We hire out small camera drones to event and property film crews, and repair them in our own workshops. We need a ducted two-inch quadcopter, flown through video goggles, that films in 4K close to people.

1. Volume: 3,000 a year. Price aim: 190 US dollars each, without pack.
2. Size without pack: at most 170 mm wide, 160 mm long and 75 mm high, aerials included.
3. Take-off mass below 250 g.
4. It flies on the packs that we own: four lithium-polymer cells, 14.8 V, 450 mAh, 60 g, with an XT30 plug. We want 2.5 minutes of gentle flying, and full thrust of at least 2.5 times the take-off weight.
5. Nobody who brushes against its side may touch a blade.
6. Propellers must interchange with the common pattern: 1.5 mm shaft and two M2 screws 5 mm apart. A pilot changes one on location with a hand key.
7. It carries our dual-lens camera head, 19 mm wide and 20 mm high, with an M2 thread in each side. The pilot sets its tilt by hand from level to 50 degrees up. The camera's recorder is two boards 29 mm square, with M2 holes 20 x 20 mm apart.
8. Live video goes out at 5.8 GHz, up to 500 mW. Control comes in through our 2.4 GHz receiver, 12 x 20 x 3 mm, with two wire aerials.
9. It should survive a 1 m fall on a hard floor without a broken frame.
10. Our workshops must be able to replace a motor or a damaged blade guard without scrapping the rest.
11. A 20 N tug on the pack lead must not reach the electronics.
12. Use is indoors and in dry weather outdoors.
13. The maker should have, or buy in, the usual small-product trades: moulding, casting, machining, sheet metal, printing, finishing and circuit assembly, with stockists for motor parts, fasteners and electronics.

**Design reasoning**

## What 200 grams asks of four rotors

A first budget of 130 g dry is too low. My estimate from the pieces is nearer 147 g, so I size for that: with the 60 g pack, 207 g, or 2.03 N. Hovering takes 0.51 N from each rotor. Thrust of 2.5 times the weight takes 1.27 N.

The hard load is the fall. At 0.2 kg, 1 m is 2 J. Stopped within 10 mm, that is 200 N. A flat landing spreads it over the screw heads under body and arms; in a tilted one, a quarter of it on one motor is already 50 N.

## Fitting a body between the ducts

A two-inch propeller is 50.8 mm across, and a guard with a usable lip comes to 60 mm. With the motors on a 69 mm square, only 9 mm would remain between guards. The body would have to sit above or below the rotors, in their air. A 92 mm square makes room, but adds 23 mm of length that nothing needs. I therefore place the motors 92 mm apart across and 69 mm along. That leaves 32 mm for a body 28.6 mm wide, and the guards measure 152 by 129 mm.

All boards in one tower would need about 35 mm between floor and roof. Two stacks fit in 22 mm and keep the pack low: recorder in front, speed controller, flight controller and video transmitter behind. The rear stack is centred 15.5 mm behind the middle, so that a USB plug passes the guard's post.

## One frame moulding, or plates and four guards

A single moulding with four ducts has few parts. It also needs a large tool for 3,000 shots a year, and one cracked duct scraps the frame. The price aim and the repair need both point to flat plates with a separate guard at each motor: one small tool makes 12,000 guards a year.

The floor is 3 mm glass-epoxy laminate with four arms, and the roof is 2 mm phenolic. Both are routed from sheet without tooling, insulate the boards and let radio through. Phenolic is the cheaper, but too weak for the arms. An arm is 6.6 x 3 mm, a section modulus of 9.9 mm³, and the motor stands 29 mm from the start of the root radius. Full thrust gives 1.4 x 29 / 9.9 = 4 MPa. In phenolic, at about 100 MPa, the arm would break at 34 N, below the 50 N of a tilted fall. In glass-epoxy, at about 300 MPa, it bears 300 x 9.9 / 29 = 102 N, for 5.5 g and some cost more. Carbon-epoxy sheet of the same thickness would be stronger still, but costs more again and screens the aerials. The 102 N is half of the fall's 200 N, and a tilted landing may put more on one motor, so the arms need more section before the drop test.

Four 4 mm plates of milled 7075 join floor and roof. The front pair reaches 65 mm ahead of the body's centre, about half a millimetre beyond the lenses at their worst tilt, so a wall meets metal first.

## A fence that clears the blade by 1.5 mm

The guard is moulded in polycarbonate. At blade height its bore radius is 26.9 mm against a tip radius of 25.4 mm. A tighter gap would lift a little better, but the rim has to give when it meets a wall. The skirt is closed from 13.7 mm above the arm, just below the lowest point of the blades. Three spokes carry it from a hub clamped under the motor.

Top and bottom stay open for the air. Near the hub, blades and screw heads stand about 1.5 mm above the lip.

## Propeller torque against motor torque

The polycarbonate propeller has four blades. I estimate 1.4 N for 12 mN m at 50,000 rpm. Up to the tapered points its edges are 1.05 mm thick and half-round: they fill easily in the mould and are blunt, at some cost in drag.

A direct outrunner with an 11 x 5 mm stator gives 1.9 mN m/A. It is rated at 11 mN m and peaks at 17. Full throttle takes 12 / 1.9 = 6.3 A, slightly over the rating, so it is for bursts. Hovering takes about 12 x 0.51 / 1.4 = 4.4 mN m. Four motors at 6.3 A draw 25 A through a plug that takes 30 A in bursts, but short peaks at the motors' own 9 A would ask 36 A of it. The speed controller therefore holds each motor to 7 A and 13 mN m, or 28 A in all.

Stators, magnets and bearings are bought. Base and bell cap are machined from 7075, the flux ring is turned steel and the shaft is hardened, ground stainless. Two 1.5 x 4 x 2 mm bearings sit 6.5 mm apart between centres. Thrust pulls the bell upward: a press fit holds cap to shaft, and an E-clip under the lower bearing holds the shaft.

## Camera, boards and their heat

One M2 screw through each nose plate is both pivot and clamp for the camera. Notches in floor and roof give a range from 1.5 degrees down to 81 up.

The flight controller floats on four silicone grommets, with a brass tube in each to carry the stack's clamp. I estimate that the speed controller loses 4.4 W at full throttle and the transmitter 3 W at 500 mW. Both rely on air through the open sides and the window in the floor, since the pack lies over the roof's windows. On the ground the flight controller must therefore hold the transmitter on a low setting until the motors are armed, which isn't in the model yet.

## Leads and aerials at the tail

Three leads from each motor run beside a guard spoke and along the arm under cloth tape, and are soldered to the speed controller from above. The pack leads rise behind the roof. A cable tie holds them to a printed nylon mount, 1.3 mm clear of the roof's rounded edge. The mount hangs on two aluminium posts and also holds the video aerial and two receiver tubes, 47 degrees apart. Printing suits its slanted holes, and at this volume it saves a mould with slides.

## Building and mending it

Stack screws go into the floor first, fixed by their tapped standoffs. Guards and motors follow, then the speed controller with its pack lead already soldered. The other boards, camera nose, tail and roof come next, then the propellers and the memory card.

A propeller comes off with two screws and a 1.5 mm key. Four screws from below free a motor and its guard. With its propeller off, the motor, 14.4 mm across, passes through the roughly 20 mm opening between hub and rim, so a guard can change without unsoldering once the arm tape is cut. A new motor also needs three solder joints on the speed controller, with the roof and the two boards above it taken off. A broken arm means a new floor and a full rebuild.

## Check against the brief

- **Volume and price:** not costed. Sheet plates, one guard tool, the printed mount and bought motor parts serve the aim, but every piece and mould has to be priced before release. The work stays within the brief's trades, except that the shaft's hardening must be bought in.
- **Size:** met, at 152 mm wide, about 140 mm long and 64 mm high with aerials, within 170, 160 and 75 mm.
- **Mass:** met by estimate, about 207 g at take-off against 250 g; to be weighed.
- **Pack and flight time:** the plug and voltage fit. At about 7.3 A, 80% of the pack lasts 0.36 / 7.3 x 60 = 3.0 minutes against 2.5; to be tested.
- **Thrust:** 5.6 / 2.03 = 2.8 times the weight by estimate, against 2.5; to be tested.
- **Side contact:** met for a brush against the side: the skirt is closed from 13.7 to 19.5 mm above the arm, and blades rise above it only some 13 mm inside its outer edge. A finger pushed in under the skirt and up can still reach a blade, as can one from above; the buyer must be asked whether that calls for a grille. How hard the rim can be pressed before it meets a blade is to be tested.
- **Propeller pattern and change:** the pattern is met. The change is meant to need a hand key alone: the screws have a nylon locking patch, where plain ones would need a fresh drop of threadlocker each time. At a friction of 0.2, the motor's 13 mN m asks 13 / (2 x 2.5 x 0.2) = 13 N of clamp from each screw. The hub bears 100 N, which takes 0.04 N m beyond the patch's own drag. That drag, and whether a pilot can feel the difference, are to be tested.
- **Camera and recorder:** met for fit and for tilt up to 50 degrees, with the stop at 81. The level camera clears the floor by only about 0.2 mm, which the screws' play, 0.1 mm each at floor and pivot, can nearly use up; the floor's notch must be deeper. Whether friction holds the angle under vibration is to be tested.
- **Radio:** receiver and aerials fit. 500 mW in flight is to be tested, and is not for use on the ground.
- **1 m fall:** to be tested. An arm bears 102 N against 50 N for a quarter of the fall's load, but a tilted landing may put more than 102 N on one motor. All 200 N there would need 200 x 29 / 300 = 19.3 mm³, so wider or thicker arms have to be drawn first.
- **Motor and guard replacement:** met.
- **20 N tug:** the posts carry it: a level pull puts 20 x 16.6 / 5.5 = 60 N on the upper one, about 47 MPa against 240 for its alloy. The mount's lug and the tie's grip on the leads are to be tested.
- **Dry use:** met. Motors and boards are unsealed.

Next:

1. Measure thrust and flight time.
2. Drop the craft from 1 m, flat and tilted.
3. Check the motors' current limit at full throttle.
4. Measure the drag of the propeller screws' patch, and try them with a hand key over repeated changes.

All four hold up release, and so do the other tests, changes and questions named above.

design.py (build123d, millimetres) builds the pieces and their assembly, and ends with product, the parts list, where each made piece names the folder of its shop programs. Its other words: bodies: what moves as one, the first standing still; joins: how the copies of a body hold; joints: a tree, each at 0 in the pose drawn; holds_by: the pair that keeps a setting, or hand, or load; stops: copies that meet at the end of a range; cables: drawn only; order: each copy with the way it comes from, and how far; show: about six seconds of the product at work; in_place: wound, tied or threaded where it sits; yearly: how many are made in a year; spec: the ratings, loads, sizes and flows of such a product; drives: what moves each axis; tools: tool points with their payload; balances: it walks, flies, swims or balances. Part 1 of 2:

FILE: design.py
"""The nose points to -y; left and right are as seen from in front of it."""

import math

from build123d import *


# Screws: M2 x 0.4 throughout
M2, M2_PITCH, M2_CLEAR = 2, 0.4, 2.2
CAP_HEAD_D, CAP_HEAD_H, SUNK_HEAD_D, KEY_AF = 3.8, 2, 3.8, 1.5
NUT_AF, NUT_H, WASHER_D, WASHER_T = 4, 1.6, 5, 0.3
TAP_DRILL, TAP_DEPTH, DRILL_DEPTH = 1.6, 4.8, 5.7

# Frame
MOTOR_X, MOTOR_Y, ARM_SWEEP = 46, 34.5, 9
CORNERS = [(-1, -1), (1, -1), (1, 1), (-1, 1)]
BOTTOM_T, TOP_T, BODY_H = 3, 2, 22
BOTTOM_Z = CAP_HEAD_H
DECK_Z = BOTTOM_Z + BOTTOM_T
ROOF_Z = DECK_Z + BODY_H
TOP_Z = ROOF_Z + TOP_T
BODY_HALF, BODY_END, END_R = 14.3, 44.3, 2.5
ARM_W, ARM_L, ARM_ROOT_R, PAD_R, PAD_BLEND_R = 6.6, 35, 3, 8.2, 8
STACK_Y, STACK_PITCH = 17, 20  # 20 x 20 M2 board standard
FLIGHT_Y = 15.5  # the flight stack stands so far forward that a USB plug passes the rear guard's post
FLOOR_WINDOW = (11, 14, 3)  # width, length, corner radius
CAMERA_NOTCH = 1.8
FRAME_SCREW_Y = (36.5, 41.5)
TOP_HALF, EAR_FROM, SUNK_D = 13.4, 33.5, 3.9
ARCH_HALF, FRONT_ARCH_Y, REAR_ARCH_Y = 9.6, 39, 40.5
REAR_ARCH_R = (ARCH_HALF ** 2 + (BODY_END - REAR_ARCH_Y) ** 2) / (2 * (BODY_END - REAR_ARCH_Y))
ARCH_ROUND = 1  # the pack leads bend forward over this rounded edge
WINDOW_W, WINDOW_L, WINDOW_CROWN, WINDOW_R = 11.6, 28, 3.5, 2
STRAP_SLOT = (3, 12.4, 1)
TIE_HOLE_D, TIE_HOLE_X, TIE_HOLE_Y, AERIAL_HOLE_D, AERIAL_HOLE_Y = 2, 3.5, 38.5, 3, 36.5

# Nose plates and tail brackets
CAMERA_W = 19  # micro FPV camera standard
SIDE_T, SIDE_CHAMFER, SIDE_CORNER_R = 4, 0.5, 1.5
SIDE_IN = CAMERA_W / 2 + WASHER_T
SIDE_X = SIDE_IN + SIDE_T / 2
SIDE_FROM, SEAT_TO = 33.5, 44.6
NOSE_R, NOSE_Y = 14, -51
NOSE_Z = TOP_Z - NOSE_R
NOSE_RIM, NOSE_WINDOW_Y = 3.5, -51.5  # window
WAIST_W, WAIST_DEPTH = 8, 7.5  # notch between the screw lugs
PIVOT_Y, PIVOT_Z, PIVOT_BORE_D, PIVOT_BORE_H = -47.5, 14, 4.2, 2
TILT_RANGE = (-1.5, 81)  # from where the camera's case meets the bottom plate to where its upper lens meets the top plate
RACING_TILT = 50  # the most that a pilot sets
TAIL_END, TAIL_TOP_R, TAIL_FOOT_R, EYE_D, EYE_AT = 52, 6, 3, 4.5, (47, 20.5)
POST_D, POST_Y, POST_Z, POST_CHAMFER = 4, 48.5, (8.5, 14), 0.3

# Guard, from its foot
GUARD_H, GUARD_R, LIP_H, LIP_EDGE_H = 19.6, 30, 2.2, 0.8
GUARD_WALL, BORE_R, BORE_DRAFT = 1.4, 26.5, 3
SKIRT_Z, BAR_Z, BAR_TOP, BAR_IN_R, BAR_EDGE_R = 13.7, 6.2, 9.2, 24.3, 1
GUARD_HUB_R, GUARD_HUB_T, SPOKE_W, SPOKE_KNEE_R, SPOKES = 6.8, 3, 5, 22, 3
SPOKE_HEEL = 1.5  # a spoke's underside starts to rise so far outside the hub, which makes it 3.6 deep
GUARD_POST_W, GUARD_POST_ANGLE, GUARD_POST_FLARE, GUSSET_H = 3.2, 21, 3.2, 1.8
POST_RIB_W, POST_RIB_ROUND, POST_RIB_TOP = (2.6, 2), 0.45, 15.2  # a round-backed rib inside each post runs out in the skirt, under the blades
MOTOR_PCD, SHAFT_RELIEF_D = 9, 4.5  # 4 x M2 on a 9 mm circle, the 11xx motor standard

# Motor 1105, from its foot
MOTOR_Z, MOTOR_H = DECK_Z + GUARD_HUB_T, 12
BASE_T, BASE_R, LOBE_R, LOBE_BLEND_R = 2, 3.8, 1.8, 0.8
BASE_TUBE_D, BASE_SHOULDER_D, BASE_BORE_D, BASE_H = 5.46, 6.2, 3.3, 8.5
BEARING_D, BEARING_W, SHAFT_D = 4, 2, 1.5  # 681X ZZ
INNER_RING_D, OUTER_RING_BORE, RACE_R, BALL_D, BALLS = 2.2, 3.1, 1.35, 0.8, 6
BEARING_SEAT_D = BEARING_D - 0.01
BEARING_Z = (0, BASE_H - BEARING_W)  # the lower one lies flush, so that the clip slides on across the foot
STATOR_D, STATOR_H, STATOR_Z, STATOR_BORE, TEETH = 11, 5, 3.1, 5.5, 9
YOKE_R, TOOTH_W, SHOE_T, SLOT_OPENING, COIL_T = 3.3, 1.1, 0.4, 0.9, 0.6
AIR_GAP, POLES, MAGNET_W, BOND = 0.2, 12, 2.5, 0.02
BELL_D, RING_BORE, RING_Z, RING_H = 14.4, 13, 2.7, 7.2  # the ring's wall carries half of a magnet's flux, under the steel's knee
SPIGOT_H, CAP_RIM_H, PROP_SEAT_R = 0.8, 0.6, 4.3
CAP_Z = RING_Z + RING_H - SPIGOT_H
SPIGOT_D, SKIRT_BORE = RING_BORE + 0.02, 11.6  # the flux ring is pressed on the cap's skirt, up to the rim: the fit centres it, and retaining compound holds it
SKIRT_H, FINGER_H, POCKET_W = CAP_Z - STATOR_Z - STATOR_H, 0.8, MAGNET_W + 2 * BOND  # the skirt stops the magnets, and twelve fingers on it space them
VENT_R, VENT_W, VENT_ARC, VENTS = 5, 1.6, 45, 4
CAP_BORE, COLLAR_D = 2, 2.02  # the shaft has a collar for a reamed press seat, 2 H7/s6, which holds the bell down against its thrust
FLANGE_D, COLLAR_TAPER, PIN_D = 2.4, 0.4, SHAFT_D + 0.01  # the cap stops on the flange; the pin centres the propeller without play
JOURNAL_D, SHAFT_FOOT, SHAFT_TOP = SHAFT_D - 0.01, -1.6, 15.6  # the bell slides out of its bearings by hand
CLIP_D, CLIP_T, CLIP_GAP, GROOVE_D = 3, 0.3, 1, 1.2  # E-clip 1.2 to JIS B 2805
SHIM_D, SHIM_T = 2.5, 0.5  # the shim is picked from 0.4 to 0.6 to take up the end play
GROOVE_Z, GROOVE_W = -SHIM_T - CLIP_T, 0.5  # 0.1 wider than the standard's groove
COLLAR_TOP = MOTOR_H - 0.1
LEAD_IN = 0.1

# Propeller, from its seat
PROP_SCREW_PITCH, PROP_BORE, PROP_HOLE_D = 5, 1.5, 2.1  # T-mount: pushed on a 1.5 shaft, 2 x M2 5 apart
HUB_H, HUB_R, HUB_LOBE_R, HUB_DRAFT = 4, 3.3, 2.1, 1
GATE_BORE_D, GATE_BORE_H, DRILL_POINT = 1.9, 0.6, 118  # the central gate is drilled out, which leaves a flat seat and a lead-in
BLADES, BLADE_LAG, BLADE_CAMBER = 4, 45, 0.04
BLADE_EDGE = 1.05
BLADE_ROWS = [  # radius, sweep, height, chord, pitch angle, thickness: a root that flares into the hub in line with the blade's pull, a high, wide shoulder, and a straight taper to a point
    (2, 0, 2.2, 3.8, 25, 2.8), (4, -0.1, 2.3, 6.8, 27, 2.2), (6, -0.4, 2.5, 9.1, 38, 1.4), (8, -0.4, 2.5, 10.3, 41, 1.3), (10, -0.3, 2.5, 9.8, 41, 1.2),
    (13, -0.1, 2.5, 8.2, 39, 1.2), (16, 0.1, 2.5, 6.6, 36, 1.2), (19, 0.3, 2.5, 5, 32, 1.15), (22, 0.5, 2.5, 3.3, 28, 1.1), (24, 0.6, 2.5, 2.1, 24, 1.05),
    (25.4, 0.7, 2.5, 1, 22, 0.5)]
ROTOR_ANGLES = (-4, 15, 9, -17)

# Camera head, about its pivot
CAMERA_TILT, CAMERA_H, CAMERA_FRONT, CAMERA_BACK, CAMERA_EDGE_R = 25, 20, 5, 4.5, 0.7
CAMERA_THREAD, CAMERA_CABLE_D, OUTLET_AT, OUTLET_L = 3.5, 1.5, (-6, 4), 1.5
LENS_PITCH, LENS_D, LENS_NECK_D, GLASS_D = 10.6, 10.2, 8, 8
HOLDER_H, HOLDER_FOOT_R, HOLDER_R, LENS_L, LENS_RING_L = 2.5, 9, 4.8, 6, 3.5

# Boards
ESC_SIZE, CONTROLLER_SIZE, VTX_SIZE, RECORDER_SIZE = (29, 31, 1.6), (27.5, 27.5, 1), (26, 26, 1), (29, 29, 1.2)
PACK_VOLTS, MOTOR_AMPS = 14.8, 6
BOARD_R, SPACER_D, STANDOFF_AF = 2.5, 4, 3.5
DAMPER_D, DAMPER_NECK_D, DAMPER_BORE, DAMPER_T, DAMPER_SQUEEZE = 5, 4, 3, 2, 0.25  # the controller floats on four grommets; thickness and squeeze of each flange
STOP_TUBE_D, STOP_TUBE_BORE, STOP_TUBE_L = 2.6, 2.1, 2 * DAMPER_T + CONTROLLER_SIZE[2]  # a tube stands clear inside each grommet and bears the stack's clamp
ESC_SPACER, STACK_SPACER, RECORDER_SPACERS = 3, 3, (6, 8)  # the lowest of each stack is tapped, and fixes its screw to the plate
ESC_Z = DECK_Z + ESC_SPACER
ESC_TOP = ESC_Z + ESC_SIZE[2]
CONTROLLER_Z = ESC_TOP + STACK_SPACER + DAMPER_T
CONTROLLER_TOP = CONTROLLER_Z + CONTROLLER_SIZE[2]
VTX_Z = CONTROLLER_TOP + DAMPER_T + STACK_SPACER
VTX_TOP = VTX_Z + VTX_SIZE[2]
RECORDER_Z = (DECK_Z + RECORDER_SPACERS[0], DECK_Z + sum(RECORDER_SPACERS) + RECORDER_SIZE[2])
RECORDER_TOP = RECORDER_Z[1] + RECORDER_SIZE[2]
PHASE_PAD_X, PHASE_PITCH = 13.2, 2.3  # six plated pads along each side of the ESC, three for either motor
PACK_PAD_X, PACK_PAD_Y, CAN_PITCH = 4.6, 13, 2.5
SOCKET_DEPTH, SOCKET_H, PLUG_OUT, PLUG_GRIP = 4.25, 2.9, 1.5, 0.04  # JST SH, 1 mm pitch
ESC_SOCKET, FRONT_SOCKET, REAR_SOCKET, VTX_SOCKET = (-3.4, -13), (-3.4, -13), (-2.5, 12.5), (-2.5, 12.5)  # middles of their mouths
RECORDER_SOCKET, UFL_AT = (3, 12.5), (4.6, 9.5)
SIGNAL_SOCKET = (4.9, -13)  # on the controller: the recorder's on top, the receiver's underneath
RECEIVER_SIZE, FOAM_T = (12, 20, 3), 1
CARD_SIZE, CARD_SOCKET_SIZE = (15, 11, 1), (14, 13, 1.4)  # microSD; under the recorder, it slides out sideways below the guard
CARD_SINK, CARD_OUT = (CARD_SOCKET_SIZE[2] - CARD_SIZE[2]) / 2, 2
CAN_D, CAN_L, CAN_LEG_L = 6.3, 11, 3

# Tail: mount, aerials and power lead
MOUNT_PLAY, MOUNT_GRIP, AERIAL_WAY_D = 0.2, 0.1, 1.5  # posts, tubes and aerial push into drilled holes that are so much smaller, and pull out again
TIE_W, TIE_T, TIE_HEAD, TIE_Z, LEADS_Y = 2.5, 0.9, (3, 4, 3.6), 25.1, 43  # a cable tie holds the pack leads to a lug of the mount, 1.3 clear of the top plate
LUG_W, LUG_T, LUG_H = 4.6, 1.2, 5.6
ELEMENT_D, ELEMENT_L, COAX_D, COAX_L = 0.5, 31, 0.8, 6  # the coax is bared for a quarter wave at 2.4 GHz
MOUNT_OUTLINE = [(45.4, 5.5), (51.6, 5.5), (51.6, 15.5), (56.5, 20.5), (56.5, 22.5), (49.5, 28.4), (46.8, 28.4), (46.8, 22.5), (45.4, 20)]  # y, z
MOUNT_POCKET = (12, 8.6, 3.2, 18.7)  # width, twice the depth, height, z
TUBE_D, TUBE_BORE, TUBE_L, TUBE_FOOT, TUBE_SPLAY, TUBE_RAKE = 3, 2, 37.5, (4.6, 50.7, 20.8), 23.5, 33
TUBE_CAP_D, TUBE_CAP_L, TUBE_CAP_END, CAP_STRETCH = 4, 12, 2, 0.08
WHIP_FOOT, WHIP_RAKE, WHIP_LEAN, WHIP_STEM_D, WHIP_STEM_L, WHIP_WAY_L = (0, 50.2, 21.4), 30, 7, 1.7, 10, 3.5
BOOT_D, BOOT_L, BOOT_COLLAR = 3.7, 4.6, (4.6, 1.2)  # the aerial's boot is thicker than its U.FL plug, 3.3 over the corners, which goes through the mount first
WHIP_STEPS = [(1.7, 13), (2.6, 3), (4, 11), (2.4, 12)]  # diameter, length
XT30_AT, XT30_RAKE, XT30_LEAN = (-0.8, 50, 49.1), 30, 4
XT30_W, XT30_T, XT30_L, XT30_PITCH, XT30_PIN_D, XT30_CUP_L = 10.2, 5.2, 10.6, 5, 2, 2.5  # Amass XT30U-M
POWER_D, SLEEVE_D, SLEEVE_WAIST_D, SLEEVE_L, SLEEVE_BENDS = 2.3, 2.9, 2.6, 14, (0, -1.6)
PHASE_D, SIGNAL_D = 1, 0.6
WRAP_FROM, WRAP_L, WRAP_T, WRAP_RISE = 20, 8.3, 0.35, 1.5

ON_FLOOR = (Align.CENTER, Align.CENTER, Align.MIN)
HANGING = (Align.CENTER, Align.CENTER, Align.MAX)


def tan(degrees):
    return math.tan(math.radians(degrees))


def arm_place(sx, sy, z=0):
    """A motor's axis, with x along its arm toward the body."""
    return Pos(sx * MOTOR_X, sy * MOTOR_Y, z) * Rot(Z=90 + sx * (90 + sy * ARM_SWEEP))


def stack_points(y):
    return [(sx * STACK_PITCH / 2, y + sy * STACK_PITCH / 2) for sx, sy in CORNERS]


FRAME_POINTS = [(sx * SIDE_X, sy * y) for sx, sy in CORNERS for y in FRAME_SCREW_Y]
MOTOR_SCREW_PLACES = [Rot(Z=45 + 90 * k) * Pos(MOTOR_PCD / 2, 0) for k in range(4)]


def tube_place(side):
    """An aerial tube's foot, with z along the tube."""
    return Pos(side * TUBE_FOOT[0], *TUBE_FOOT[1:]) * Rot(X=-TUBE_RAKE) * Rot(Y=side * TUBE_SPLAY)


WHIP_PLACE = Pos(WHIP_FOOT) * Rot(X=-WHIP_RAKE)


# ---------------------------------------------------------------- frame

def bottom_outline():
    with BuildSketch() as outline:
        RectangleRounded(2 * BODY_HALF, 2 * BODY_END, END_R)
        with Locations([arm_place(*c) for c in CORNERS]):
            Rectangle(ARM_L, ARM_W, align=(Align.MIN, Align.CENTER))
            Circle(PAD_R)
        fillet([v for v in outline.vertices() if abs(abs(v.X) - BODY_HALF) < 0.01 and abs(v.Y) < MOTOR_Y], ARM_ROOT_R)
        fillet([v for v in outline.vertices() if MOTOR_X - PAD_R - 0.1 < abs(v.X) < MOTOR_X - PAD_R / 2 and
                abs(abs(v.Y) - MOTOR_Y + PAD_R * tan(ARM_SWEEP)) > ARM_W / 4], PAD_BLEND_R)
        with Locations((0, -BODY_END)):
            Polygon((-SIDE_IN - 2, -2), (SIDE_IN + 2, -2), (SIDE_IN - 0.2, CAMERA_NOTCH), (0.2 - SIDE_IN, CAMERA_NOTCH), align=None, mode=Mode.SUBTRACT)
        fillet([v for v in outline.vertices() if abs(v.Y + BODY_END - CAMERA_NOTCH) < 0.01 and abs(v.X) < SIDE_IN], 1.5)
    return outline.sketch


def make_bottom_plate():
    with BuildPart() as plate:
        extrude(bottom_outline(), BOTTOM_T)
        with BuildSketch():
            with Locations((0, FLIGHT_Y)):
                RectangleRounded(*FLOOR_WINDOW)
            with Locations(*FRAME_POINTS, *stack_points(FLIGHT_Y), *stack_points(-STACK_Y)):
                Circle(M2_CLEAR / 2)
            with Locations([arm_place(*c) for c in CORNERS]):
                Circle(SHAFT_RELIEF_D / 2)
                with Locations(MOTOR_SCREW_PLACES):
                    Circle(M2_CLEAR / 2)
        extrude(amount=BOTTOM_T, mode=Mode.SUBTRACT)
    return plate.part


def top_outline():
    with BuildSketch() as outline:
        with BuildLine():
            for side in (-1, 1):
                Polyline([(side * x, end * y) for end, order in ((-1, 1), (1, -1)) for x, y in
                          [(ARCH_HALF, BODY_END), (BODY_HALF, BODY_END), (BODY_HALF, EAR_FROM + 1), (TOP_HALF, EAR_FROM - 1)][::order]])
            ThreePointArc((-ARCH_HALF, -BODY_END), (0, -FRONT_ARCH_Y), (ARCH_HALF, -BODY_END))
            ThreePointArc((-ARCH_HALF, BODY_END), (0, REAR_ARCH_Y), (ARCH_HALF, BODY_END))
        make_face()
        fillet([v for v in outline.vertices() if abs(v.Y) > BODY_END - 0.01], 1.5)
        fillet([v for v in outline.vertices() if abs(v.Y) < EAR_FROM + 1.01], 3)
    return outline.sketch


def top_window():
    with BuildSketch() as window:
        with BuildLine():
            x, y = WINDOW_W / 2, WINDOW_L / 2 - WINDOW_CROWN
            for s in (-1, 1):
                Line((s * x, -y), (s * x, y))
                ThreePointArc((-x, s * y), (0, s * WINDOW_L / 2), (x, s * y))
        make_face()
        fillet(window.vertices(), WINDOW_R)
    return window.sketch


def make_top_plate():
    window = top_window()
    with BuildPart() as plate:
        extrude(top_outline(), TOP_T, dir=(0, 0, 1))
        with BuildSketch():
            with Locations((0, -STACK_Y), (0, STACK_Y)):
                add(window)
                with GridLocations(STACK_PITCH, 0, 2, 1):
                    RectangleRounded(*STRAP_SLOT)
                with GridLocations(STACK_PITCH, STACK_PITCH, 2, 2):
                    Circle(TIE_HOLE_D / 2)
            with Locations((-TIE_HOLE_X, TIE_HOLE_Y), (TIE_HOLE_X, TIE_HOLE_Y)):
                Circle(TIE_HOLE_D / 2)
            with Locations((0, AERIAL_HOLE_Y)):
                Circle(AERIAL_HOLE_D / 2)
        extrude(amount=TOP_T, both=True, mode=Mode.SUBTRACT)
        with Locations([(x, y, TOP_T) for x, y in FRAME_POINTS]):
            CounterSinkHole(M2_CLEAR / 2, SUNK_D / 2, counter_sink_angle=90)
        with BuildSketch(Plane.YZ):
            with Locations((REAR_ARCH_Y - ARCH_ROUND, TOP_T - ARCH_ROUND)):
                Rectangle(2 * ARCH_ROUND, 2 * ARCH_ROUND, align=(Align.MIN, Align.MIN))
                Circle(ARCH_ROUND, mode=Mode.SUBTRACT)
        revolve(axis=Axis((0, REAR_ARCH_Y + REAR_ARCH_R, 0), (0, 0, 1)), mode=Mode.SUBTRACT)
    return plate.part


def nose_outline():
    """The nose plate from the side (y, z), before its two seats are cut."""
    with BuildSketch() as outline:
        with Locations((NOSE_Y, NOSE_Z)):
            Circle(NOSE_R)
            Rectangle(-NOSE_Y - SIDE_FROM, 2 * NOSE_R, align=(Align.MIN, Align.CENTER))
        with Locations((-SIDE_FROM, DECK_Z + BODY_H / 2)):
            SlotOverall(2 * WAIST_DEPTH, WAIST_W, mode=Mode.SUBTRACT)
        fillet(outline.vertices().group_by(Axis.X)[-1], SIDE_CORNER_R)
    with BuildSketch() as window:
        with Locations((NOSE_Y, NOSE_Z)):
            Circle(NOSE_R - NOSE_RIM)
        with Locations((NOSE_WINDOW_Y, NOSE_Z)):
            Rectangle(2 * NOSE_R, 2 * NOSE_R, align=(Align.MIN, Align.CENTER), mode=Mode.SUBTRACT)
        fillet(window.vertices().group_by(Axis.X)[-1], 2)
    return outline.sketch - window.sketch


def tail_outline():
    """The tail bracket from the side (y, z)."""
    with BuildSketch() as outline:
        with Locations((SIDE_FROM, DECK_Z)):
            Rectangle(TAIL_END - SIDE_FROM, BODY_H, align=(Align.MIN, Align.MIN))
        fillet(outline.vertices().group_by(Axis.X)[-1].sort_by(Axis.Y)[-1], TAIL_TOP_R)
        fillet(outline.vertices().group_by(Axis.X)[-1].sort_by(Axis.Y)[0], TAIL_FOOT_R)
        with Locations((SIDE_FROM, DECK_Z + BODY_H / 2)):
            SlotOverall(2 * WAIST_DEPTH, WAIST_W, mode=Mode.SUBTRACT)
        fillet(outline.vertices().group_by(Axis.X)[0], 1)
        with Locations(EYE_AT):
            Circle(EYE_D / 2, mode=Mode.SUBTRACT)
    return outline.sketch


def blind_thread():
    """The room of a blind M2 hole: thread, core hole and drill point, downward from z = 0."""
    with BuildPart() as hole:
        with BuildSketch(Plane.XZ):
            Polygon((0, 0), (M2 / 2, 0), (M2 / 2, -TAP_DEPTH), (TAP_DRILL / 2, -TAP_DEPTH), (TAP_DRILL / 2, -DRILL_DEPTH),
                    (0, -DRILL_DEPTH - 0.3 * TAP_DRILL), align=None)
        revolve(axis=Axis.Z)
    return hole.part


def side_plate(outline, end):
    hole = blind_thread()
    with BuildPart() as plate:
        extrude(Plane.YZ * outline, SIDE_T / 2, both=True)
        chamfer(plate.faces().filter_by(Axis.X).edges(), SIDE_CHAMFER)
        with Locations([Pos(0, end * y, z) * Rot(X=flip) for y in FRAME_SCREW_Y for z, flip in ((ROOF_Z, 0), (DECK_Z, 180))]):
            add(hole, mode=Mode.SUBTRACT)
    return plate.part


def nose_plate(side):
    blank = side_plate(nose_outline(), -1)
    with BuildPart() as plate:
        add(blank)
        for z, align in ((ROOF_Z, Align.MIN), (DECK_Z, Align.MAX)):
            with Locations((0, -SEAT_TO, z)):
                Box(2 * SIDE_T, NOSE_R, NOSE_R, align=(Align.CENTER, Align.MIN, align), mode=Mode.SUBTRACT)
        with Locations(Plane((side * SIDE_T / 2, PIVOT_Y, PIVOT_Z), z_dir=(side, 0, 0))):
            CounterBoreHole(M2_CLEAR / 2, PIVOT_BORE_D / 2, PIVOT_BORE_H)
    return plate.part


def make_nose_plate_left():
    return nose_plate(-1)


def make_nose_plate_right():
    return nose_plate(1)


def make_tail_bracket():
    blank = side_plate(tail_outline(), 1)
    with BuildPart() as bracket:
        add(blank)
        with Locations([Plane((SIDE_T / 2, POST_Y, z), z_dir=(1, 0, 0)) for z in POST_Z]):
            Hole(M2_CLEAR / 2)
    return bracket.part


def make_tail_post():
    hole = blind_thread()
    with BuildPart() as post:
        Cylinder(POST_D / 2, 2 * SIDE_IN)
        chamfer(post.edges().filter_by(GeomType.CIRCLE), POST_CHAMFER)
        with Locations(Pos(Z=SIDE_IN), Pos(Z=-SIDE_IN) * Rot(X=180)):
            add(hole, mode=Mode.SUBTRACT)
    return post.part


def make_tail_mount():
    with BuildPart() as mount:
        with BuildSketch(Plane.YZ) as profile:
            Polygon(*MOUNT_OUTLINE, align=None)
            fillet(profile.vertices(), 1.2)
            with Locations([(POST_Y, z) for z in POST_Z]):
                Circle((POST_D - MOUNT_GRIP) / 2, mode=Mode.SUBTRACT)
        extrude(amount=SIDE_IN - MOUNT_PLAY, both=True)
        with BuildSketch(Plane.YZ):
            with Locations((LEADS_Y + POWER_D / 2, TIE_Z)):
                RectangleRounded(4, LUG_H, 0.6, align=(Align.MIN, Align.CENTER))
                with Locations((LUG_T, 0)):
                    Rectangle(TIE_T + 2 * MOUNT_PLAY, TIE_W + 2 * MOUNT_PLAY, align=(Align.MIN, Align.CENTER), mode=Mode.SUBTRACT)
        extrude(amount=LUG_W / 2, both=True)
        with Locations((0, MOUNT_OUTLINE[0][0], MOUNT_POCKET[3])):
            Box(*MOUNT_POCKET[:3], mode=Mode.SUBTRACT)
        with Locations(tube_place(-1), tube_place(1)):
            Cylinder((TUBE_D - MOUNT_GRIP) / 2, TUBE_L, align=ON_FLOOR, mode=Mode.SUBTRACT)
            Cylinder(AERIAL_WAY_D / 2, 3.2, align=HANGING, mode=Mode.SUBTRACT)
        with Locations(WHIP_PLACE * Pos(Z=BOOT_L)):
            Cylinder((BOOT_D - MOUNT_GRIP) / 2, BOOT_L + WHIP_WAY_L, align=HANGING, mode=Mode.SUBTRACT)
            Cylinder(BOOT_COLLAR[0] / 2 + MOUNT_PLAY, WHIP_STEM_L, align=ON_FLOOR, mode=Mode.SUBTRACT)
    return mount.part


def make_aerial_tube():
    with BuildPart() as tube:
        with BuildSketch():
            Circle(TUBE_D / 2)
            Circle(TUBE_BORE / 2, mode=Mode.SUBTRACT)
        extrude(amount=TUBE_L)
    return tube.part


# ---------------------------------------------------------------- guard and propeller

def bore_r(z):
    return BORE_R + (z - BAR_TOP) * tan(BORE_DRAFT)


LIP_PARTING_Z = GUARD_H - LIP_H + LIP_EDGE_H
LIP_ARC = [(bore_r(LIP_PARTING_Z), LIP_PARTING_Z), ((bore_r(LIP_PARTING_Z) + GUARD_R) / 2, GUARD_H - 0.1), (GUARD_R, LIP_PARTING_Z)]
SPOKE_TOP = [(0, GUARD_HUB_T), (GUARD_HUB_R, GUARD_HUB_T), (SPOKE_KNEE_R, BAR_TOP), (BORE_R, BAR_TOP)]


def guard_ring():
    """Rolled lip, skirt and the six posts that are left between its windows."""
    foot, half = GUARD_POST_W / 2 - 0.5, GUARD_POST_W / 2 + 0.1
    with BuildPart() as post:
        with BuildSketch(Plane.YZ.offset(SPOKE_KNEE_R)):
            with BuildLine():
                for s in (-1, 1):
                    Polyline((0, 0), (s * foot, 0), (s * half, SKIRT_Z - GUARD_POST_FLARE))
                    RadiusArc((s * half, SKIRT_Z - GUARD_POST_FLARE), (s * (half + GUARD_POST_FLARE), SKIRT_Z), s * 1.1 * GUARD_POST_FLARE)
                Line((-half - GUARD_POST_FLARE, SKIRT_Z), (half + GUARD_POST_FLARE, SKIRT_Z))
            make_face()
        extrude(amount=10, dir=(1, 0, 0))
    with BuildPart() as windows:
        Cylinder(GUARD_R + 1, SKIRT_Z, align=ON_FLOOR)
        with PolarLocations(0, SPOKES), Locations(Rot(Z=-GUARD_POST_ANGLE), Rot(Z=GUARD_POST_ANGLE)):
            add(post.part, mode=Mode.SUBTRACT)
    under, knee, toe = GUARD_H - LIP_H, BAR_TOP + 1, (BORE_R - 0.6, BAR_Z + 0.5)
    with BuildPart() as ring:
        with BuildSketch(Plane.XZ):
            with BuildLine():
                ThreePointArc(*LIP_ARC)
                wall = Polyline(LIP_ARC[-1], (GUARD_R - 0.2, under), (bore_r(under) + GUARD_WALL, under), (bore_r(knee) + GUARD_WALL, knee))
                TangentArc(wall @ 1, toe, tangent=wall % 1)
                Polyline(toe, (toe[0], BAR_TOP), (BORE_R, BAR_TOP), LIP_ARC[0])
            make_face()
        revolve(axis=Axis.Z)
        add(windows.part, mode=Mode.SUBTRACT)
    return ring.part


def guard_spokes():
    """Three spokes that rise from the hub, each with a bar at its end that sweeps up into two posts."""
    turns, crest = [360 / SPOKES * k for k in range(SPOKES)], BAR_TOP + GUSSET_H
    reach = GUARD_POST_ANGLE + 2.5
    window = 2 * (BORE_R * math.sin(math.radians(GUARD_POST_ANGLE)) - GUARD_POST_W / 2) + 0.3
    with BuildPart() as spokes:
        for turn in turns:
            with BuildSketch(Plane.YZ.rotated((0, 0, turn))):
                Polygon((-SPOKE_W / 2, -1), (SPOKE_W / 2, -1), (SPOKE_W / 2 + 0.2, crest), (-SPOKE_W / 2 - 0.2, crest), align=None)
            extrude(amount=GUARD_R)
        with BuildSketch(Plane.XZ.rotated((0, 0, 180))):
            Polygon((GUARD_HUB_R - 1, 0), (GUARD_HUB_R + SPOKE_HEEL, 0), (SPOKE_KNEE_R + SPOKE_HEEL, BAR_Z), (BAR_IN_R + 0.6, BAR_Z), (BAR_IN_R + 0.6, BAR_TOP),
                    *SPOKE_TOP[2:0:-1], (GUARD_HUB_R - 1, GUARD_HUB_T), align=None)
        revolve(axis=Axis.Z, mode=Mode.INTERSECT)
        for turn in turns:
            with BuildSketch(Plane.XZ.rotated((0, 0, turn - reach))) as bar:
                Polygon((BAR_IN_R + 0.15, BAR_Z), (bore_r(BAR_Z), BAR_Z), (bore_r(crest), crest), (bore_r(crest) - 0.8, crest), (BAR_IN_R, BAR_TOP), align=None)
                fillet(bar.vertices().group_by(Axis.Y)[0].sort_by(Axis.X)[-1], BAR_EDGE_R)
            revolve(axis=Axis.Z, revolution_arc=2 * reach)
            with BuildSketch(Plane.YZ.rotated((0, 0, turn))):
                with Locations((0, BAR_TOP)):
                    RectangleRounded(window, 3 * GUSSET_H, GUSSET_H + 0.4, align=(Align.CENTER, Align.MIN))
            extrude(amount=GUARD_R, mode=Mode.SUBTRACT)
    return spokes.part


def post_rib():
    with BuildPart() as rib:
        for z, inside, width in ((BAR_TOP - 0.3, BAR_IN_R + 0.1, POST_RIB_W[0]), (POST_RIB_TOP, bore_r(POST_RIB_TOP) - 0.1, POST_RIB_W[1])):
            with BuildSketch(Plane.XY.offset(z)) as section:
                with Locations((inside, 0)):
                    Rectangle(max(bore_r(z) + 0.3 - inside, width / 2), width, align=(Align.MIN, Align.CENTER))
                fillet(section.vertices().group_by(Axis.X)[0], POST_RIB_ROUND * width)
        loft(ruled=True)
    return rib.part


def make_guard():
    ring, spokes, rib = guard_ring(), guard_spokes(), post_rib()
    with BuildPart() as guard:
        Cone(GUARD_HUB_R - 0.3, GUARD_HUB_R - 0.2, GUARD_HUB_T, align=ON_FLOOR)
        add(spokes)
        add(ring)
        with PolarLocations(0, SPOKES), Locations(Rot(Z=-GUARD_POST_ANGLE), Rot(Z=GUARD_POST_ANGLE)):
            add(rib)
        with Locations((0, 0, GUARD_HUB_T)):
            Hole(SHAFT_RELIEF_D / 2, GUARD_HUB_T)
            with Locations(MOTOR_SCREW_PLACES):
                Hole(M2_CLEAR / 2, GUARD_HUB_T)
    return guard.part


def camber_line(row):
    """The centres (y, z) of a section's trailing edge, of its crown and of its leading edge, and the edges' radius."""
    _, sweep, height, chord, pitch, thickness = row
    edge = min(BLADE_EDGE, thickness) / 2
    middle, half = Vector(sweep, height), Vector(chord / 2 - edge, 0).rotate(Axis.Z, pitch)
    return middle - half, middle + half.rotate(Axis.Z, 90) * 2 * BLADE_CAMBER, middle + half, edge


def blade(sense):
    """One cambered blade along +x; sense 1 lifts when it turns anticlockwise, seen from above."""
    with BuildPart() as part:
        for row in BLADE_ROWS:
            tail, crown, nose, edge = camber_line(row)
            ahead = (nose - tail).normalized() * edge
            up = ahead.rotate(Axis.Z, 90)
            with BuildSketch(Plane((row[0], 0, 0), x_dir=(0, sense, 0), z_dir=(sense, 0, 0))):
                with BuildLine():
                    for side in (up, -up):
                        add(Edge.make_spline([tail + side, crown + side.normalized() * row[5] / 2, nose + side], parameters=[-1, 0, 1]))
                    ThreePointArc(tail + up, tail - ahead, tail - up)
                    ThreePointArc(nose + up, nose + ahead, nose - up)
                make_face()
        loft()
    return part.part


def blade_places(sense):
    return [Rot(Z=360 / BLADES * k - sense * BLADE_LAG) for k in range(BLADES)]


def propeller(sense):
    one, taper = blade(sense), HUB_H / 2 * tan(HUB_DRAFT)
    with BuildPart() as prop:
        for x, r in ((0, HUB_R), (-PROP_SCREW_PITCH / 2, HUB_LOBE_R), (PROP_SCREW_PITCH / 2, HUB_LOBE_R)):
            with Locations((x, 0, HUB_H / 2)):
                Cone(r - taper, r, HUB_H / 2, align=HANGING)
                Cone(r, r - taper, HUB_H / 2, align=ON_FLOOR)
        with Locations(blade_places(sense)):
            add(one)
        with BuildSketch(Plane.XZ):
            Polygon((0, 0), (GATE_BORE_D / 2, 0), (GATE_BORE_D / 2, GATE_BORE_H), (0, GATE_BORE_H + GATE_BORE_D / 2 / tan(DRILL_POINT / 2)), align=None)
        revolve(axis=Axis.Z, mode=Mode.SUBTRACT)
        with Locations((0, 0, HUB_H)):
            Hole(PROP_BORE / 2, HUB_H)
            with GridLocations(PROP_SCREW_PITCH, 0, 2, 1):
                Hole(PROP_HOLE_D / 2, HUB_H)
                Cone(HUB_LOBE_R - 0.2, HUB_LOBE_R + 0.6, CAP_HEAD_H, align=ON_FLOOR, mode=Mode.SUBTRACT)  # room for the screw heads
    return prop.part


def make_propeller_ccw():
    return propeller(1)


def make_propeller_cw():
    return propeller(-1)


# ---------------------------------------------------------------- motor

def base_outline():
    with BuildSketch() as outline:
        Circle(BASE_R)
        with Locations(MOTOR_SCREW_PLACES):
            Circle(LOBE_R)
        fillet([v for v in outline.vertices() if abs(math.hypot(v.X, v.Y) - BASE_R) < 0.01 and abs(v.Y) > 0.01], LOBE_BLEND_R)
    return outline.sketch


def make_motor_base():
    with BuildPart() as base:
        extrude(base_outline(), BASE_T)
        Cylinder(BASE_SHOULDER_D / 2, STATOR_Z, align=ON_FLOOR)
        Cylinder(BASE_TUBE_D / 2, BASE_H, align=ON_FLOOR)
        Cylinder(BASE_BORE_D / 2, BASE_H, align=ON_FLOOR, mode=Mode.SUBTRACT)
        Cylinder(BEARING_SEAT_D / 2, BEARING_Z[0] + BEARING_W, align=ON_FLOOR, mode=Mode.SUBTRACT)
        with Locations((0, 0, BEARING_Z[1])):
            Cylinder(BEARING_SEAT_D / 2, BEARING_W, align=ON_FLOOR, mode=Mode.SUBTRACT)
        ends = base.edges().filter_by(GeomType.CIRCLE).group_by(Axis.Z)
        chamfer(ends[-1] + [e for e in ends[0] if abs(e.radius - BEARING_SEAT_D / 2) < 0.01], LEAD_IN)
        with Locations(MOTOR_SCREW_PLACES):
            Cylinder(M2 / 2, BASE_T, align=ON_FLOOR, mode=Mode.SUBTRACT)
    return base.part


def make_stator_core():
    with BuildPart() as core:
        with BuildSketch():
            Circle(STATOR_D / 2)
            Circle(STATOR_D / 2 - SHOE_T, mode=Mode.SUBTRACT)
            with PolarLocations(STATOR_D / 2, TEETH, 180 / TEETH):
                Rectangle(2, SLOT_OPENING, mode=Mode.SUBTRACT)
            with PolarLocations(0, TEETH):
                Rectangle(STATOR_D / 2 - SHOE_T / 2, TOOTH_W, align=(Align.MIN, Align.CENTER))
            Circle(YOKE_R)
            Circle(STATOR_BORE / 2, mode=Mode.SUBTRACT)
        extrude(amount=STATOR_H)
    return core.part


def make_stator_winding():
    with BuildPart() as coil:
        with BuildSketch(Plane.YZ.offset(YOKE_R + 0.05)):
            with Locations((0, STATOR_H / 2)):
                RectangleRounded(TOOTH_W + 2 * COIL_T, STATOR_H + 2 * COIL_T, COIL_T + 0.3)
                Rectangle(TOOTH_W, STATOR_H, mode=Mode.SUBTRACT)
        extrude(amount=1.55)
    with BuildPart() as winding:
        with PolarLocations(0, TEETH):
            add(coil.part)
        with BuildSketch(Plane.XY.offset(-0.1)):  # the links from coil to coil
            Circle(YOKE_R + 0.6)
            Circle(YOKE_R + 0.3, mode=Mode.SUBTRACT)
        extrude(amount=-0.3)
    return winding.part


def sleeve(bore, outside, length, edge=0):
    with BuildPart() as part:
        Cylinder(outside / 2, length, align=ON_FLOOR)
        if edge:
            chamfer(part.edges().filter_by(GeomType.CIRCLE), edge)
        Cylinder(bore / 2, length, align=ON_FLOOR, mode=Mode.SUBTRACT)
    return part.part


def make_bearing_inner_ring():
    with BuildPart() as ring:
        Cylinder(INNER_RING_D / 2, BEARING_W, align=ON_FLOOR)
        with Locations((0, 0, BEARING_W / 2)), PolarLocations(RACE_R, BALLS):
            Sphere(BALL_D / 2)
        Cylinder(SHAFT_D / 2, BEARING_W, align=ON_FLOOR, mode=Mode.SUBTRACT)
    return ring.part


def make_bearing_outer_ring():
    """The outer ring with its raceway and two shields."""
    with BuildPart() as ring:
        with BuildSketch(Plane.XZ):
            with Locations((0, BEARING_W / 2)):
                with Locations(((BEARING_D + OUTER_RING_BORE) / 4, 0)):
                    RectangleRounded((BEARING_D - OUTER_RING_BORE) / 2, BEARING_W, 0.05)
                with Locations([(INNER_RING_D / 2 + 0.1, s * (BEARING_W / 2 - 0.15)) for s in (-1, 1)]):
                    Rectangle(0.5, 0.1, align=(Align.MIN, Align.CENTER))
                with Locations((RACE_R, 0)):
                    Circle(BALL_D / 2 + 0.01, mode=Mode.SUBTRACT)
        revolve(axis=Axis.Z)
    return ring.part


def make_flux_ring():
    with BuildPart() as ring:
        Cylinder(BELL_D / 2, RING_H, align=ON_FLOOR)
        Cylinder(RING_BORE / 2, RING_H, align=ON_FLOOR, mode=Mode.SUBTRACT)
        chamfer(ring.edges().group_by(Axis.Z)[-1].sort_by(SortBy.RADIUS)[0], LEAD_IN)
    return ring.part


def make_magnet():
    with BuildPart() as magnet:
        with BuildSketch():
            Circle(RING_BORE / 2 - BOND)
            Circle(STATOR_D / 2 + AIR_GAP, mode=Mode.SUBTRACT)
            Rectangle(BELL_D, MAGNET_W, align=(Align.MIN, Align.CENTER), mode=Mode.INTERSECT)
        extrude(amount=STATOR_H)
    return magnet.part


CAP_H, CAP_FOOT = MOTOR_H - CAP_Z, -SKIRT_H - FINGER_H
CAP_PROFILE = [(SPIGOT_D / 2 - LEAD_IN, CAP_FOOT), (SPIGOT_D / 2, CAP_FOOT + 3 * LEAD_IN), (SPIGOT_D / 2, SPIGOT_H), (BELL_D / 2, SPIGOT_H),
               (BELL_D / 2, SPIGOT_H + CAP_RIM_H), (PROP_SEAT_R, CAP_H)]


def make_bell_cap():
    with BuildPart() as cap:
        with BuildSketch(Plane.XZ):
            Polygon((CAP_BORE / 2, LEAD_IN), (CAP_BORE / 2 + LEAD_IN, 0), (SKIRT_BORE / 2, 0), (SKIRT_BORE / 2, CAP_FOOT), *CAP_PROFILE, (CAP_BORE / 2, CAP_H), align=None)
        revolve(axis=Axis.Z)
        with BuildSketch(Plane.XY.offset(CAP_FOOT)):
            with PolarLocations(RING_BORE / 2, POLES):
                Rectangle(POCKET_W, POCKET_W)
        extrude(amount=FINGER_H, mode=Mode.SUBTRACT)
        with BuildSketch():
            for k in range(VENTS):
                SlotArc(Edge.make_circle(VENT_R, start_angle=-VENT_ARC / 2, end_angle=VENT_ARC / 2).rotate(Axis.Z, 360 / VENTS * (k + 0.5)), VENT_W)
            with GridLocations(PROP_SCREW_PITCH, 0, 2, 1):
                Circle(M2 / 2)
        extrude(amount=CAP_H, mode=Mode.SUBTRACT)
    return cap.part


SHAFT_PROFILE = [(JOURNAL_D / 2, SHAFT_FOOT + LEAD_IN), (JOURNAL_D / 2, BASE_H), (FLANGE_D / 2, BASE_H), (FLANGE_D / 2, CAP_Z), (COLLAR_D / 2, CAP_Z),
                 (COLLAR_D / 2, COLLAR_TOP - COLLAR_TAPER), (COLLAR_D / 2 - LEAD_IN, COLLAR_TOP), (PIN_D / 2, COLLAR_TOP), (PIN_D / 2, SHAFT_TOP - LEAD_IN)]


def make_shaft():
    with BuildPart() as shaft:
        with BuildSketch(Plane.XZ):
            Polygon((0, SHAFT_FOOT), (JOURNAL_D / 2 - LEAD_IN, SHAFT_FOOT), *SHAFT_PROFILE, (PIN_D / 2 - LEAD_IN, SHAFT_TOP), (0, SHAFT_TOP), align=None)
        revolve(axis=Axis.Z)
        with BuildSketch(Plane.XY.offset(GROOVE_Z)):
            Circle(SHAFT_D)
            Circle(GROOVE_D / 2, mode=Mode.SUBTRACT)
        extrude(amount=GROOVE_W, mode=Mode.SUBTRACT)
    return shaft.part


def make_e_clip():
    with BuildPart() as clip:
        with BuildSketch():
            Circle(CLIP_D / 2)
            Circle(GROOVE_D / 2, mode=Mode.SUBTRACT)
            Polygon((0, -0.45 * CLIP_GAP), (CLIP_D, -CLIP_GAP), (CLIP_D, CLIP_GAP), (0, 0.45 * CLIP_GAP), align=None, mode=Mode.SUBTRACT)
        extrude(amount=CLIP_T)
    return clip.part


# ---------------------------------------------------------------- camera and electronics

LENS_PLACES = [Pos(0, -CAMERA_FRONT - HOLDER_H, s * LENS_PITCH / 2) * Rot(X=90) for s in (1, -1)]


def make_camera_case():
    with BuildPart() as case:
        with BuildSketch(Plane.XZ.offset(-CAMERA_BACK)):
            RectangleRounded(CAMERA_W, CAMERA_H, CAMERA_EDGE_R)
        extrude(amount=CAMERA_BACK + CAMERA_FRONT)
        fillet(case.faces().sort_by(Axis.Y)[0].edges(), 0.4)
        with BuildPart():
            with Locations(LENS_PLACES):
                Cone(HOLDER_FOOT_R, HOLDER_R - 0.2, HOLDER_H, align=HANGING)
            with Locations((0, -CAMERA_FRONT, 0)):
                Box(2 * HOLDER_R, 2 * HOLDER_H - 0.6, LENS_PITCH)
            Box(CAMERA_W - 1, 4 * CAMERA_FRONT, CAMERA_H - 0.9, mode=Mode.INTERSECT)
        with BuildSketch(Plane.XZ.offset(1.5 - CAMERA_BACK)):  # seam of the back cover
            Rectangle(2 * CAMERA_W, 2 * CAMERA_H)
            RectangleRounded(CAMERA_W - 0.4, CAMERA_H - 0.4, CAMERA_EDGE_R, mode=Mode.SUBTRACT)
        extrude(amount=0.2, mode=Mode.SUBTRACT)
        with Locations([Plane((s * CAMERA_W / 2, 0, 0), z_dir=(s, 0, 0)) for s in (-1, 1)]):
            Hole(M2 / 2, CAMERA_THREAD)
    return case.part


def make_camera_lens():
    with BuildPart() as lens:
        with BuildSketch(Plane.XZ):
            Polygon((0, 0), (LENS_NECK_D / 2, 0), (LENS_NECK_D / 2, LENS_L - LENS_RING_L - 0.6), (LENS_D / 2, LENS_L - LENS_RING_L),
                    (LENS_D / 2, LENS_L - 0.3), (LENS_D / 2 - 0.3, LENS_L), (GLASS_D / 2 + 0.2, LENS_L), (GLASS_D / 2, LENS_L - 0.4),
                    (GLASS_D / 2, LENS_L - 1.4), (1, LENS_L - 1.4), (1, LENS_L - 3), (0, LENS_L - 3), align=None)
        revolve(axis=Axis.Z)
    return lens.part


def make_lens_glass():
    with BuildPart() as glass:
        with BuildSketch(Plane.XZ):
            with BuildLine():
                Polyline((0, 1.3), (0, 0), (GLASS_D / 2, 0), (GLASS_D / 2, 0.5))
                TangentArc((0, 1.3), (GLASS_D / 2, 0.5), tangent=(1, 0))
            make_face()
        revolve(axis=Axis.Z)
    return glass.part


def board(size, chips=(), hole_d=M2_CLEAR):
    """A stack board; chips are (x, y, width, length, height), with a negative height on the underside."""
    with BuildPart() as part:
        with BuildSketch():
            RectangleRounded(size[0], size[1], BOARD_R)
            with Locations(stack_points(0)):
                Circle(hole_d / 2, mode=Mode.SUBTRACT)
        extrude(amount=size[2])
        for x, y, width, length, height in chips:
            with Locations((x, y, size[2] if height > 0 else 0)):
                Box(width, length, abs(height), align=ON_FLOOR if height > 0 else HANGING)
    return part.part


def make_esc_board():
    return board(ESC_SIZE)


def make_flight_controller():
    return board(CONTROLLER_SIZE, hole_d=DAMPER_NECK_D)


def make_damper():
    """A grommet at its free height, about the underside of the board."""
    with BuildPart() as grommet:
        with Locations((0, 0, CONTROLLER_SIZE[2] / 2)):
            Cylinder(DAMPER_D / 2, STOP_TUBE_L + 2 * DAMPER_SQUEEZE)
            chamfer(grommet.edges().filter_by(GeomType.CIRCLE), 0.5)
            Cylinder(DAMPER_BORE / 2, 2 * STOP_TUBE_L, mode=Mode.SUBTRACT)
        with BuildSketch():
            Circle(DAMPER_D)
            Circle(DAMPER_NECK_D / 2, mode=Mode.SUBTRACT)
        extrude(amount=CONTROLLER_SIZE[2], mode=Mode.SUBTRACT)
    return grommet.part


def make_video_transmitter():
    return board(VTX_SIZE)


def make_recorder_main_board():
    return board(RECORDER_SIZE, [(0, 0, 13, 13, 1.3), (0, 10.5, 11, 6, 1), (-11, 0, 5, 9, 1), (11, 0, 3, 12, RECORDER_SPACERS[1]),
                                 (0, -12.5, 12, 3, 2.4), (5.5, 0, 8, 12, -1), (12, -3, 4, 4, -1.8), (12, 3, 4, 4, -1.8)])


def make_recorder_upper_board():
    """Wi-Fi module, regulators and two buttons."""
    return board(RECORDER_SIZE, [(-2, -7, 9, 9, 1.6), (-3.5, 9.5, 5, 5, 1), (-4, 2, 4, 4, 1.8), (3, 2, 3, 3, 1), (5, -11, 3, 4, 1.2),
                                 (12, -3, 2.5, 3.5, 1.5), (12, 3, 2.5, 3.5, 1.5), (-11, 0, 4, 8, 1)])


def make_card_socket():
    with BuildPart() as socket:
        Box(*CARD_SOCKET_SIZE, align=(Align.MIN, Align.CENTER, Align.MAX))
        with Locations((-CARD_OUT, 0, -CARD_SINK)):
            Box(CARD_SIZE[0], CARD_SIZE[1] - PLUG_GRIP, CARD_SIZE[2], align=(Align.MIN, Align.CENTER, Align.MAX), mode=Mode.SUBTRACT)
    return socket.part


def block(size, radius):
    with BuildPart() as part:
        with BuildSketch():
            RectangleRounded(size[0], size[1], radius)
        extrude(amount=size[2])
    return part.part


def make_receiver():
    with BuildPart() as receiver:
        Box(*RECEIVER_SIZE, align=ON_FLOOR)
        fillet(receiver.edges().filter_by(Axis.Y), 1)
    return receiver.part

def sh_socket(pins):
    """A side-entry JST SH socket; its mouth lies at y = 0 and faces -y."""
    with BuildPart() as socket:
        Box(pins + 2, SOCKET_DEPTH, SOCKET_H, align=(Align.CENTER, Align.MIN, Align.MIN))
        with Locations((0, 0, SOCKET_H / 2)):
            Box(pins + 0.8, 3, 1.9, align=(Align.CENTER, Align.MIN, Align.CENTER), mode=Mode.SUBTRACT)
    return socket.part


def sh_plug(pins):
    with BuildPart() as plug:
        with Locations((0, 0, SOCKET_H / 2)):
            Box(pins + 0.8 + PLUG_GRIP, 3, 1.9 + PLUG_GRIP, align=(Align.CENTER, Align.MIN, Align.CENTER))
            Box(pins + 2, PLUG_OUT, 2.5, align=(Align.CENTER, Align.MAX, Align.CENTER))
    return plug.part


def make_ufl_socket():
    with BuildPart() as socket:
        Box(2.6, 2.6, 0.35, align=ON_FLOOR)
        Cylinder(1, 1.25, align=ON_FLOOR)
    return socket.part


def make_ufl_plug():
    with BuildPart() as plug:
        with Locations((0, 0, 0.45)):
            Cylinder(1.35, 1.9, align=ON_FLOOR)
        with Locations((0, 0, 1.6)):
            Box(1.5, 3.4, 1.3, align=(Align.CENTER, Align.MIN, Align.CENTER))
        Cylinder(1 - PLUG_GRIP / 2, 1.25, align=ON_FLOOR, mode=Mode.SUBTRACT)
    return plug.part


def make_capacitor():
    with BuildPart() as can:
        Cylinder(CAN_D / 2, CAN_L, align=ON_FLOOR)
        fillet(can.edges().filter_by(GeomType.CIRCLE), 0.5)
        with GridLocations(CAN_PITCH, 0, 2, 1):
            Box(0.5, 0.5, CAN_LEG_L, align=HANGING)
    return can.part


def make_xt30_housing():
    with BuildPart() as housing:
        with BuildSketch() as section:
            Rectangle(XT30_W, XT30_T)
            chamfer(section.vertices().group_by(Axis.X)[0], 1.5)  # the keyed side
            fillet(section.vertices(), 0.5)
        extrude(amount=XT30_L)
        with BuildSketch(Plane.XY.offset(XT30_L)):
            offset(section.sketch, -0.6, kind=Kind.INTERSECTION)
        extrude(amount=-6.5, mode=Mode.SUBTRACT)
        with BuildSketch():
            offset(section.sketch, -0.6, kind=Kind.INTERSECTION)
        extrude(amount=1, mode=Mode.SUBTRACT)
        for side in (-1, 1):  # finger grips
            with BuildSketch(Plane.XZ.offset(side * XT30_T / 2)):
                Polygon((-5.2, 0.8), (5.2, 0.8), (5.2, 2.2), (4.2, 2.2), (3.4, 3.2), (-2.2, 3.2), (-3, 2.2), (-5.2, 2.2), align=None)
            extrude(amount=0.3, both=True, mode=Mode.SUBTRACT)
        with BuildSketch(Plane.XZ):  # the grips go on round both narrow sides
            with GridLocations(XT30_W, 0, 2, 1), Locations((0, 1.5)):
                Rectangle(0.6, 1.3)
        extrude(amount=XT30_T, both=True, mode=Mode.SUBTRACT)
        with GridLocations(XT30_PITCH, 0, 2, 1):
            Cylinder(XT30_PIN_D / 2, XT30_L, align=ON_FLOOR, mode=Mode.SUBTRACT)
    return housing.part


def make_xt30_pin():
    with BuildPart() as pin:
        Cylinder(XT30_PIN_D / 2, XT30_L - 1, align=ON_FLOOR)
        fillet(pin.edges().sort_by(Axis.Z)[-1], 0.6)
        with Locations((0, 0, 1)):
            Cylinder(POWER_D / 2 + 0.05, XT30_CUP_L + 1, align=HANGING)
    return pin.part


def shrink_sleeve(bend):
    """Straight over the solder cup, drawn in behind it, then following its lead sideways by bend."""
    waist = -XT30_CUP_L - 1
    with BuildPart() as part:
        for outside, neck, mode in ((SLEEVE_D, SLEEVE_WAIST_D, Mode.ADD), (POWER_D + 0.1, POWER_D + 0.1, Mode.SUBTRACT)):
            for x, z, d in ((0, 0, outside), (0, waist + 0.5, outside), (0, waist, neck), (0, waist - 0.5, outside), (bend, -SLEEVE_L, outside)):
                with BuildSketch(Plane.XY.offset(z)):
                    with Locations((x, 0)):
                        Circle(d / 2)
            loft(ruled=True, mode=mode)
    return part.part


def make_video_aerial():
    """A sleeved dipole on a collared boot; its soft stem bends a little above the mount."""
    with BuildPart() as aerial:
        Cylinder(BOOT_D / 2, BOOT_L, align=ON_FLOOR)
        chamfer(aerial.edges().sort_by(Axis.Z)[0], 0.4)
        with Locations((0, 0, BOOT_L)):
            Cone(BOOT_COLLAR[0] / 2, BOOT_D / 2, BOOT_COLLAR[1], align=ON_FLOOR)
        Cylinder(WHIP_STEM_D / 2, WHIP_STEM_L, align=ON_FLOOR)
        z = -0.5
        for d, length in WHIP_STEPS:
            with Locations(Pos(Z=WHIP_STEM_L) * Rot(Y=-WHIP_LEAN) * Pos(Z=z)):
                Cylinder(d / 2 + 0.1 * (d == WHIP_STEM_D), length, align=ON_FLOOR)
            z += length
    return aerial.part


def make_receiver_aerial():
    with BuildPart() as aerial:
        Cylinder(COAX_D / 2, COAX_L, align=ON_FLOOR)
        Cylinder(ELEMENT_D / 2, COAX_L + ELEMENT_L, align=ON_FLOOR)
    return aerial.part


def make_tube_cap():
    with BuildPart() as cap:
        Cylinder(TUBE_CAP_D / 2, TUBE_CAP_L, align=ON_FLOOR)
        fillet(cap.edges().sort_by(Axis.Z)[-1], TUBE_CAP_D / 2 - 0.2)
        Cylinder((TUBE_D - CAP_STRETCH) / 2, TUBE_CAP_L - TUBE_CAP_END, align=ON_FLOOR, mode=Mode.SUBTRACT)
    return cap.part


def make_cable_tie():
    """Drawn tight round the two pack leads and the bar of the lug."""
    with BuildPart() as tie:
        with BuildSketch():
            with Locations((0, LUG_T / 2)):
                loop = Rectangle(LUG_W, POWER_D + LUG_T)
            offset(amount=TIE_T)
            add(loop, mode=Mode.SUBTRACT)
        extrude(amount=TIE_W / 2, both=True)
        with Locations((-LUG_W / 2 - TIE_T / 2, 0, 0)):
            Box(*TIE_HEAD, align=(Align.MAX, Align.CENTER, Align.CENTER))
    return tie.part


def make_arm_wrap():
    with BuildPart() as wrap:
        with BuildSketch(Plane.YZ):
            half, crest = ARM_W / 2, 1.9 * PHASE_D
            inside = Polygon((-half, 0), (half, 0), (half, BOTTOM_T), (crest, BOTTOM_T + WRAP_RISE), (-crest, BOTTOM_T + WRAP_RISE), (-half, BOTTOM_T), align=None)
            offset(amount=WRAP_T)
            add(inside, mode=Mode.SUBTRACT)
        extrude(amount=WRAP_L)
    return wrap.part


# ---------------------------------------------------------------- screws

def cap_screw(length):
    with BuildPart() as screw:
        Cylinder(CAP_HEAD_D / 2, CAP_HEAD_H, align=ON_FLOOR)
        fillet(screw.edges().sort_by(Axis.Z)[-1], 0.3)
        Cylinder(M2 / 2, length, align=HANGING)
        chamfer(screw.edges().sort_by(Axis.Z)[0], 0.2)
        with BuildSketch(Plane.XY.offset(CAP_HEAD_H)):
            RegularPolygon(KEY_AF / 2, 6, major_radius=False)
        extrude(amount=-1.1, mode=Mode.SUBTRACT)
    return screw.part


def sunk_screw(length):
    with BuildPart() as screw:
        Cylinder(M2 / 2, length, align=HANGING)
        chamfer(screw.edges().sort_by(Axis.Z)[0], 0.2)
        Cone(M2 / 2, SUNK_HEAD_D / 2, (SUNK_HEAD_D - M2) / 2, align=HANGING)
        with BuildSketch():
            RegularPolygon(0.65, 6, major_radius=False)
        extrude(amount=-0.9, mode=Mode.SUBTRACT)
    return screw.part


def hexagon(across_flats, height):
    """A nut or a tapped standoff."""
    with BuildPart() as nut:
        with BuildSketch():
            RegularPolygon(across_flats / 2, 6, major_radius=False, rotation=30)
            Circle(M2 / 2, mode=Mode.SUBTRACT)
        extrude(amount=height)
    return nut.part


# ---------------------------------------------------------------- places

MOTORS = [arm_place(*c, MOTOR_Z) for c in CORNERS]
ROTORS = [Pos(sx * MOTOR_X, sy * MOTOR_Y, MOTOR_Z) * Rot(Z=a) for (sx, sy), a in zip(CORNERS, ROTOR_ANGLES)]
CAMERA = Pos(0, PIVOT_Y, PIVOT_Z) * Rot(X=-CAMERA_TILT)
CAMERA_OUTLET = Pos(OUTLET_AT[0], CAMERA_BACK, OUTLET_AT[1]) * Rot(X=-90)
XT30 = Pos(XT30_AT) * Rot(X=-XT30_RAKE) * Rot(Y=-XT30_LEAN)
UNDER = Rot(X=180)
FLIGHT_STACK, RECORDER_STACK = stack_points(FLIGHT_Y), stack_points(-STACK_Y)
ESC_LINK = [Pos(x, FLIGHT_Y + y, z) for (x, y), z in ((ESC_SOCKET, ESC_TOP), (FRONT_SOCKET, CONTROLLER_TOP))]
SIGNAL_LINKS = [Pos(SIGNAL_SOCKET[0], FLIGHT_Y + SIGNAL_SOCKET[1], z) * Rot(Y=flip) for z, flip in ((CONTROLLER_TOP, 0), (CONTROLLER_Z, 180))]
VTX_LINK = [Pos(x, FLIGHT_Y + y, z) * Rot(Z=180) for (x, y), z in ((REAR_SOCKET, CONTROLLER_TOP), (VTX_SOCKET, VTX_TOP))]
RECORDER_LINK = Pos(RECORDER_SOCKET[0], RECORDER_SOCKET[1] - STACK_Y, RECORDER_TOP) * Rot(Z=180)
UFL = Pos(UFL_AT[0], FLIGHT_Y + UFL_AT[1], VTX_TOP)
CARD = Pos(1 - RECORDER_SIZE[0] / 2, -STACK_Y, RECORDER_Z[0])

if __name__ == "__main__":
    bracket, post, guard, tube, tube_cap, wrap = make_tail_bracket(), make_tail_post(), make_guard(), make_aerial_tube(), make_tube_cap(), make_arm_wrap()
    base, core, winding, ring, magnet, cap = make_motor_base(), make_stator_core(), make_stator_winding(), make_flux_ring(), make_magnet(), make_bell_cap()
    shaft, clip, prop_cw, prop_ccw = make_shaft(), make_e_clip(), make_propeller_cw(), make_propeller_ccw()
    outer_ring, inner_ring = make_bearing_outer_ring(), make_bearing_inner_ring()
    shaft_washer = sleeve(SHAFT_D + 0.05, SHIM_D, SHIM_T)
    washer, damper, stop_tube = sleeve(M2_CLEAR, WASHER_D, WASHER_T), make_damper(), sleeve(STOP_TUBE_BORE, STOP_TUBE_D, STOP_TUBE_L)
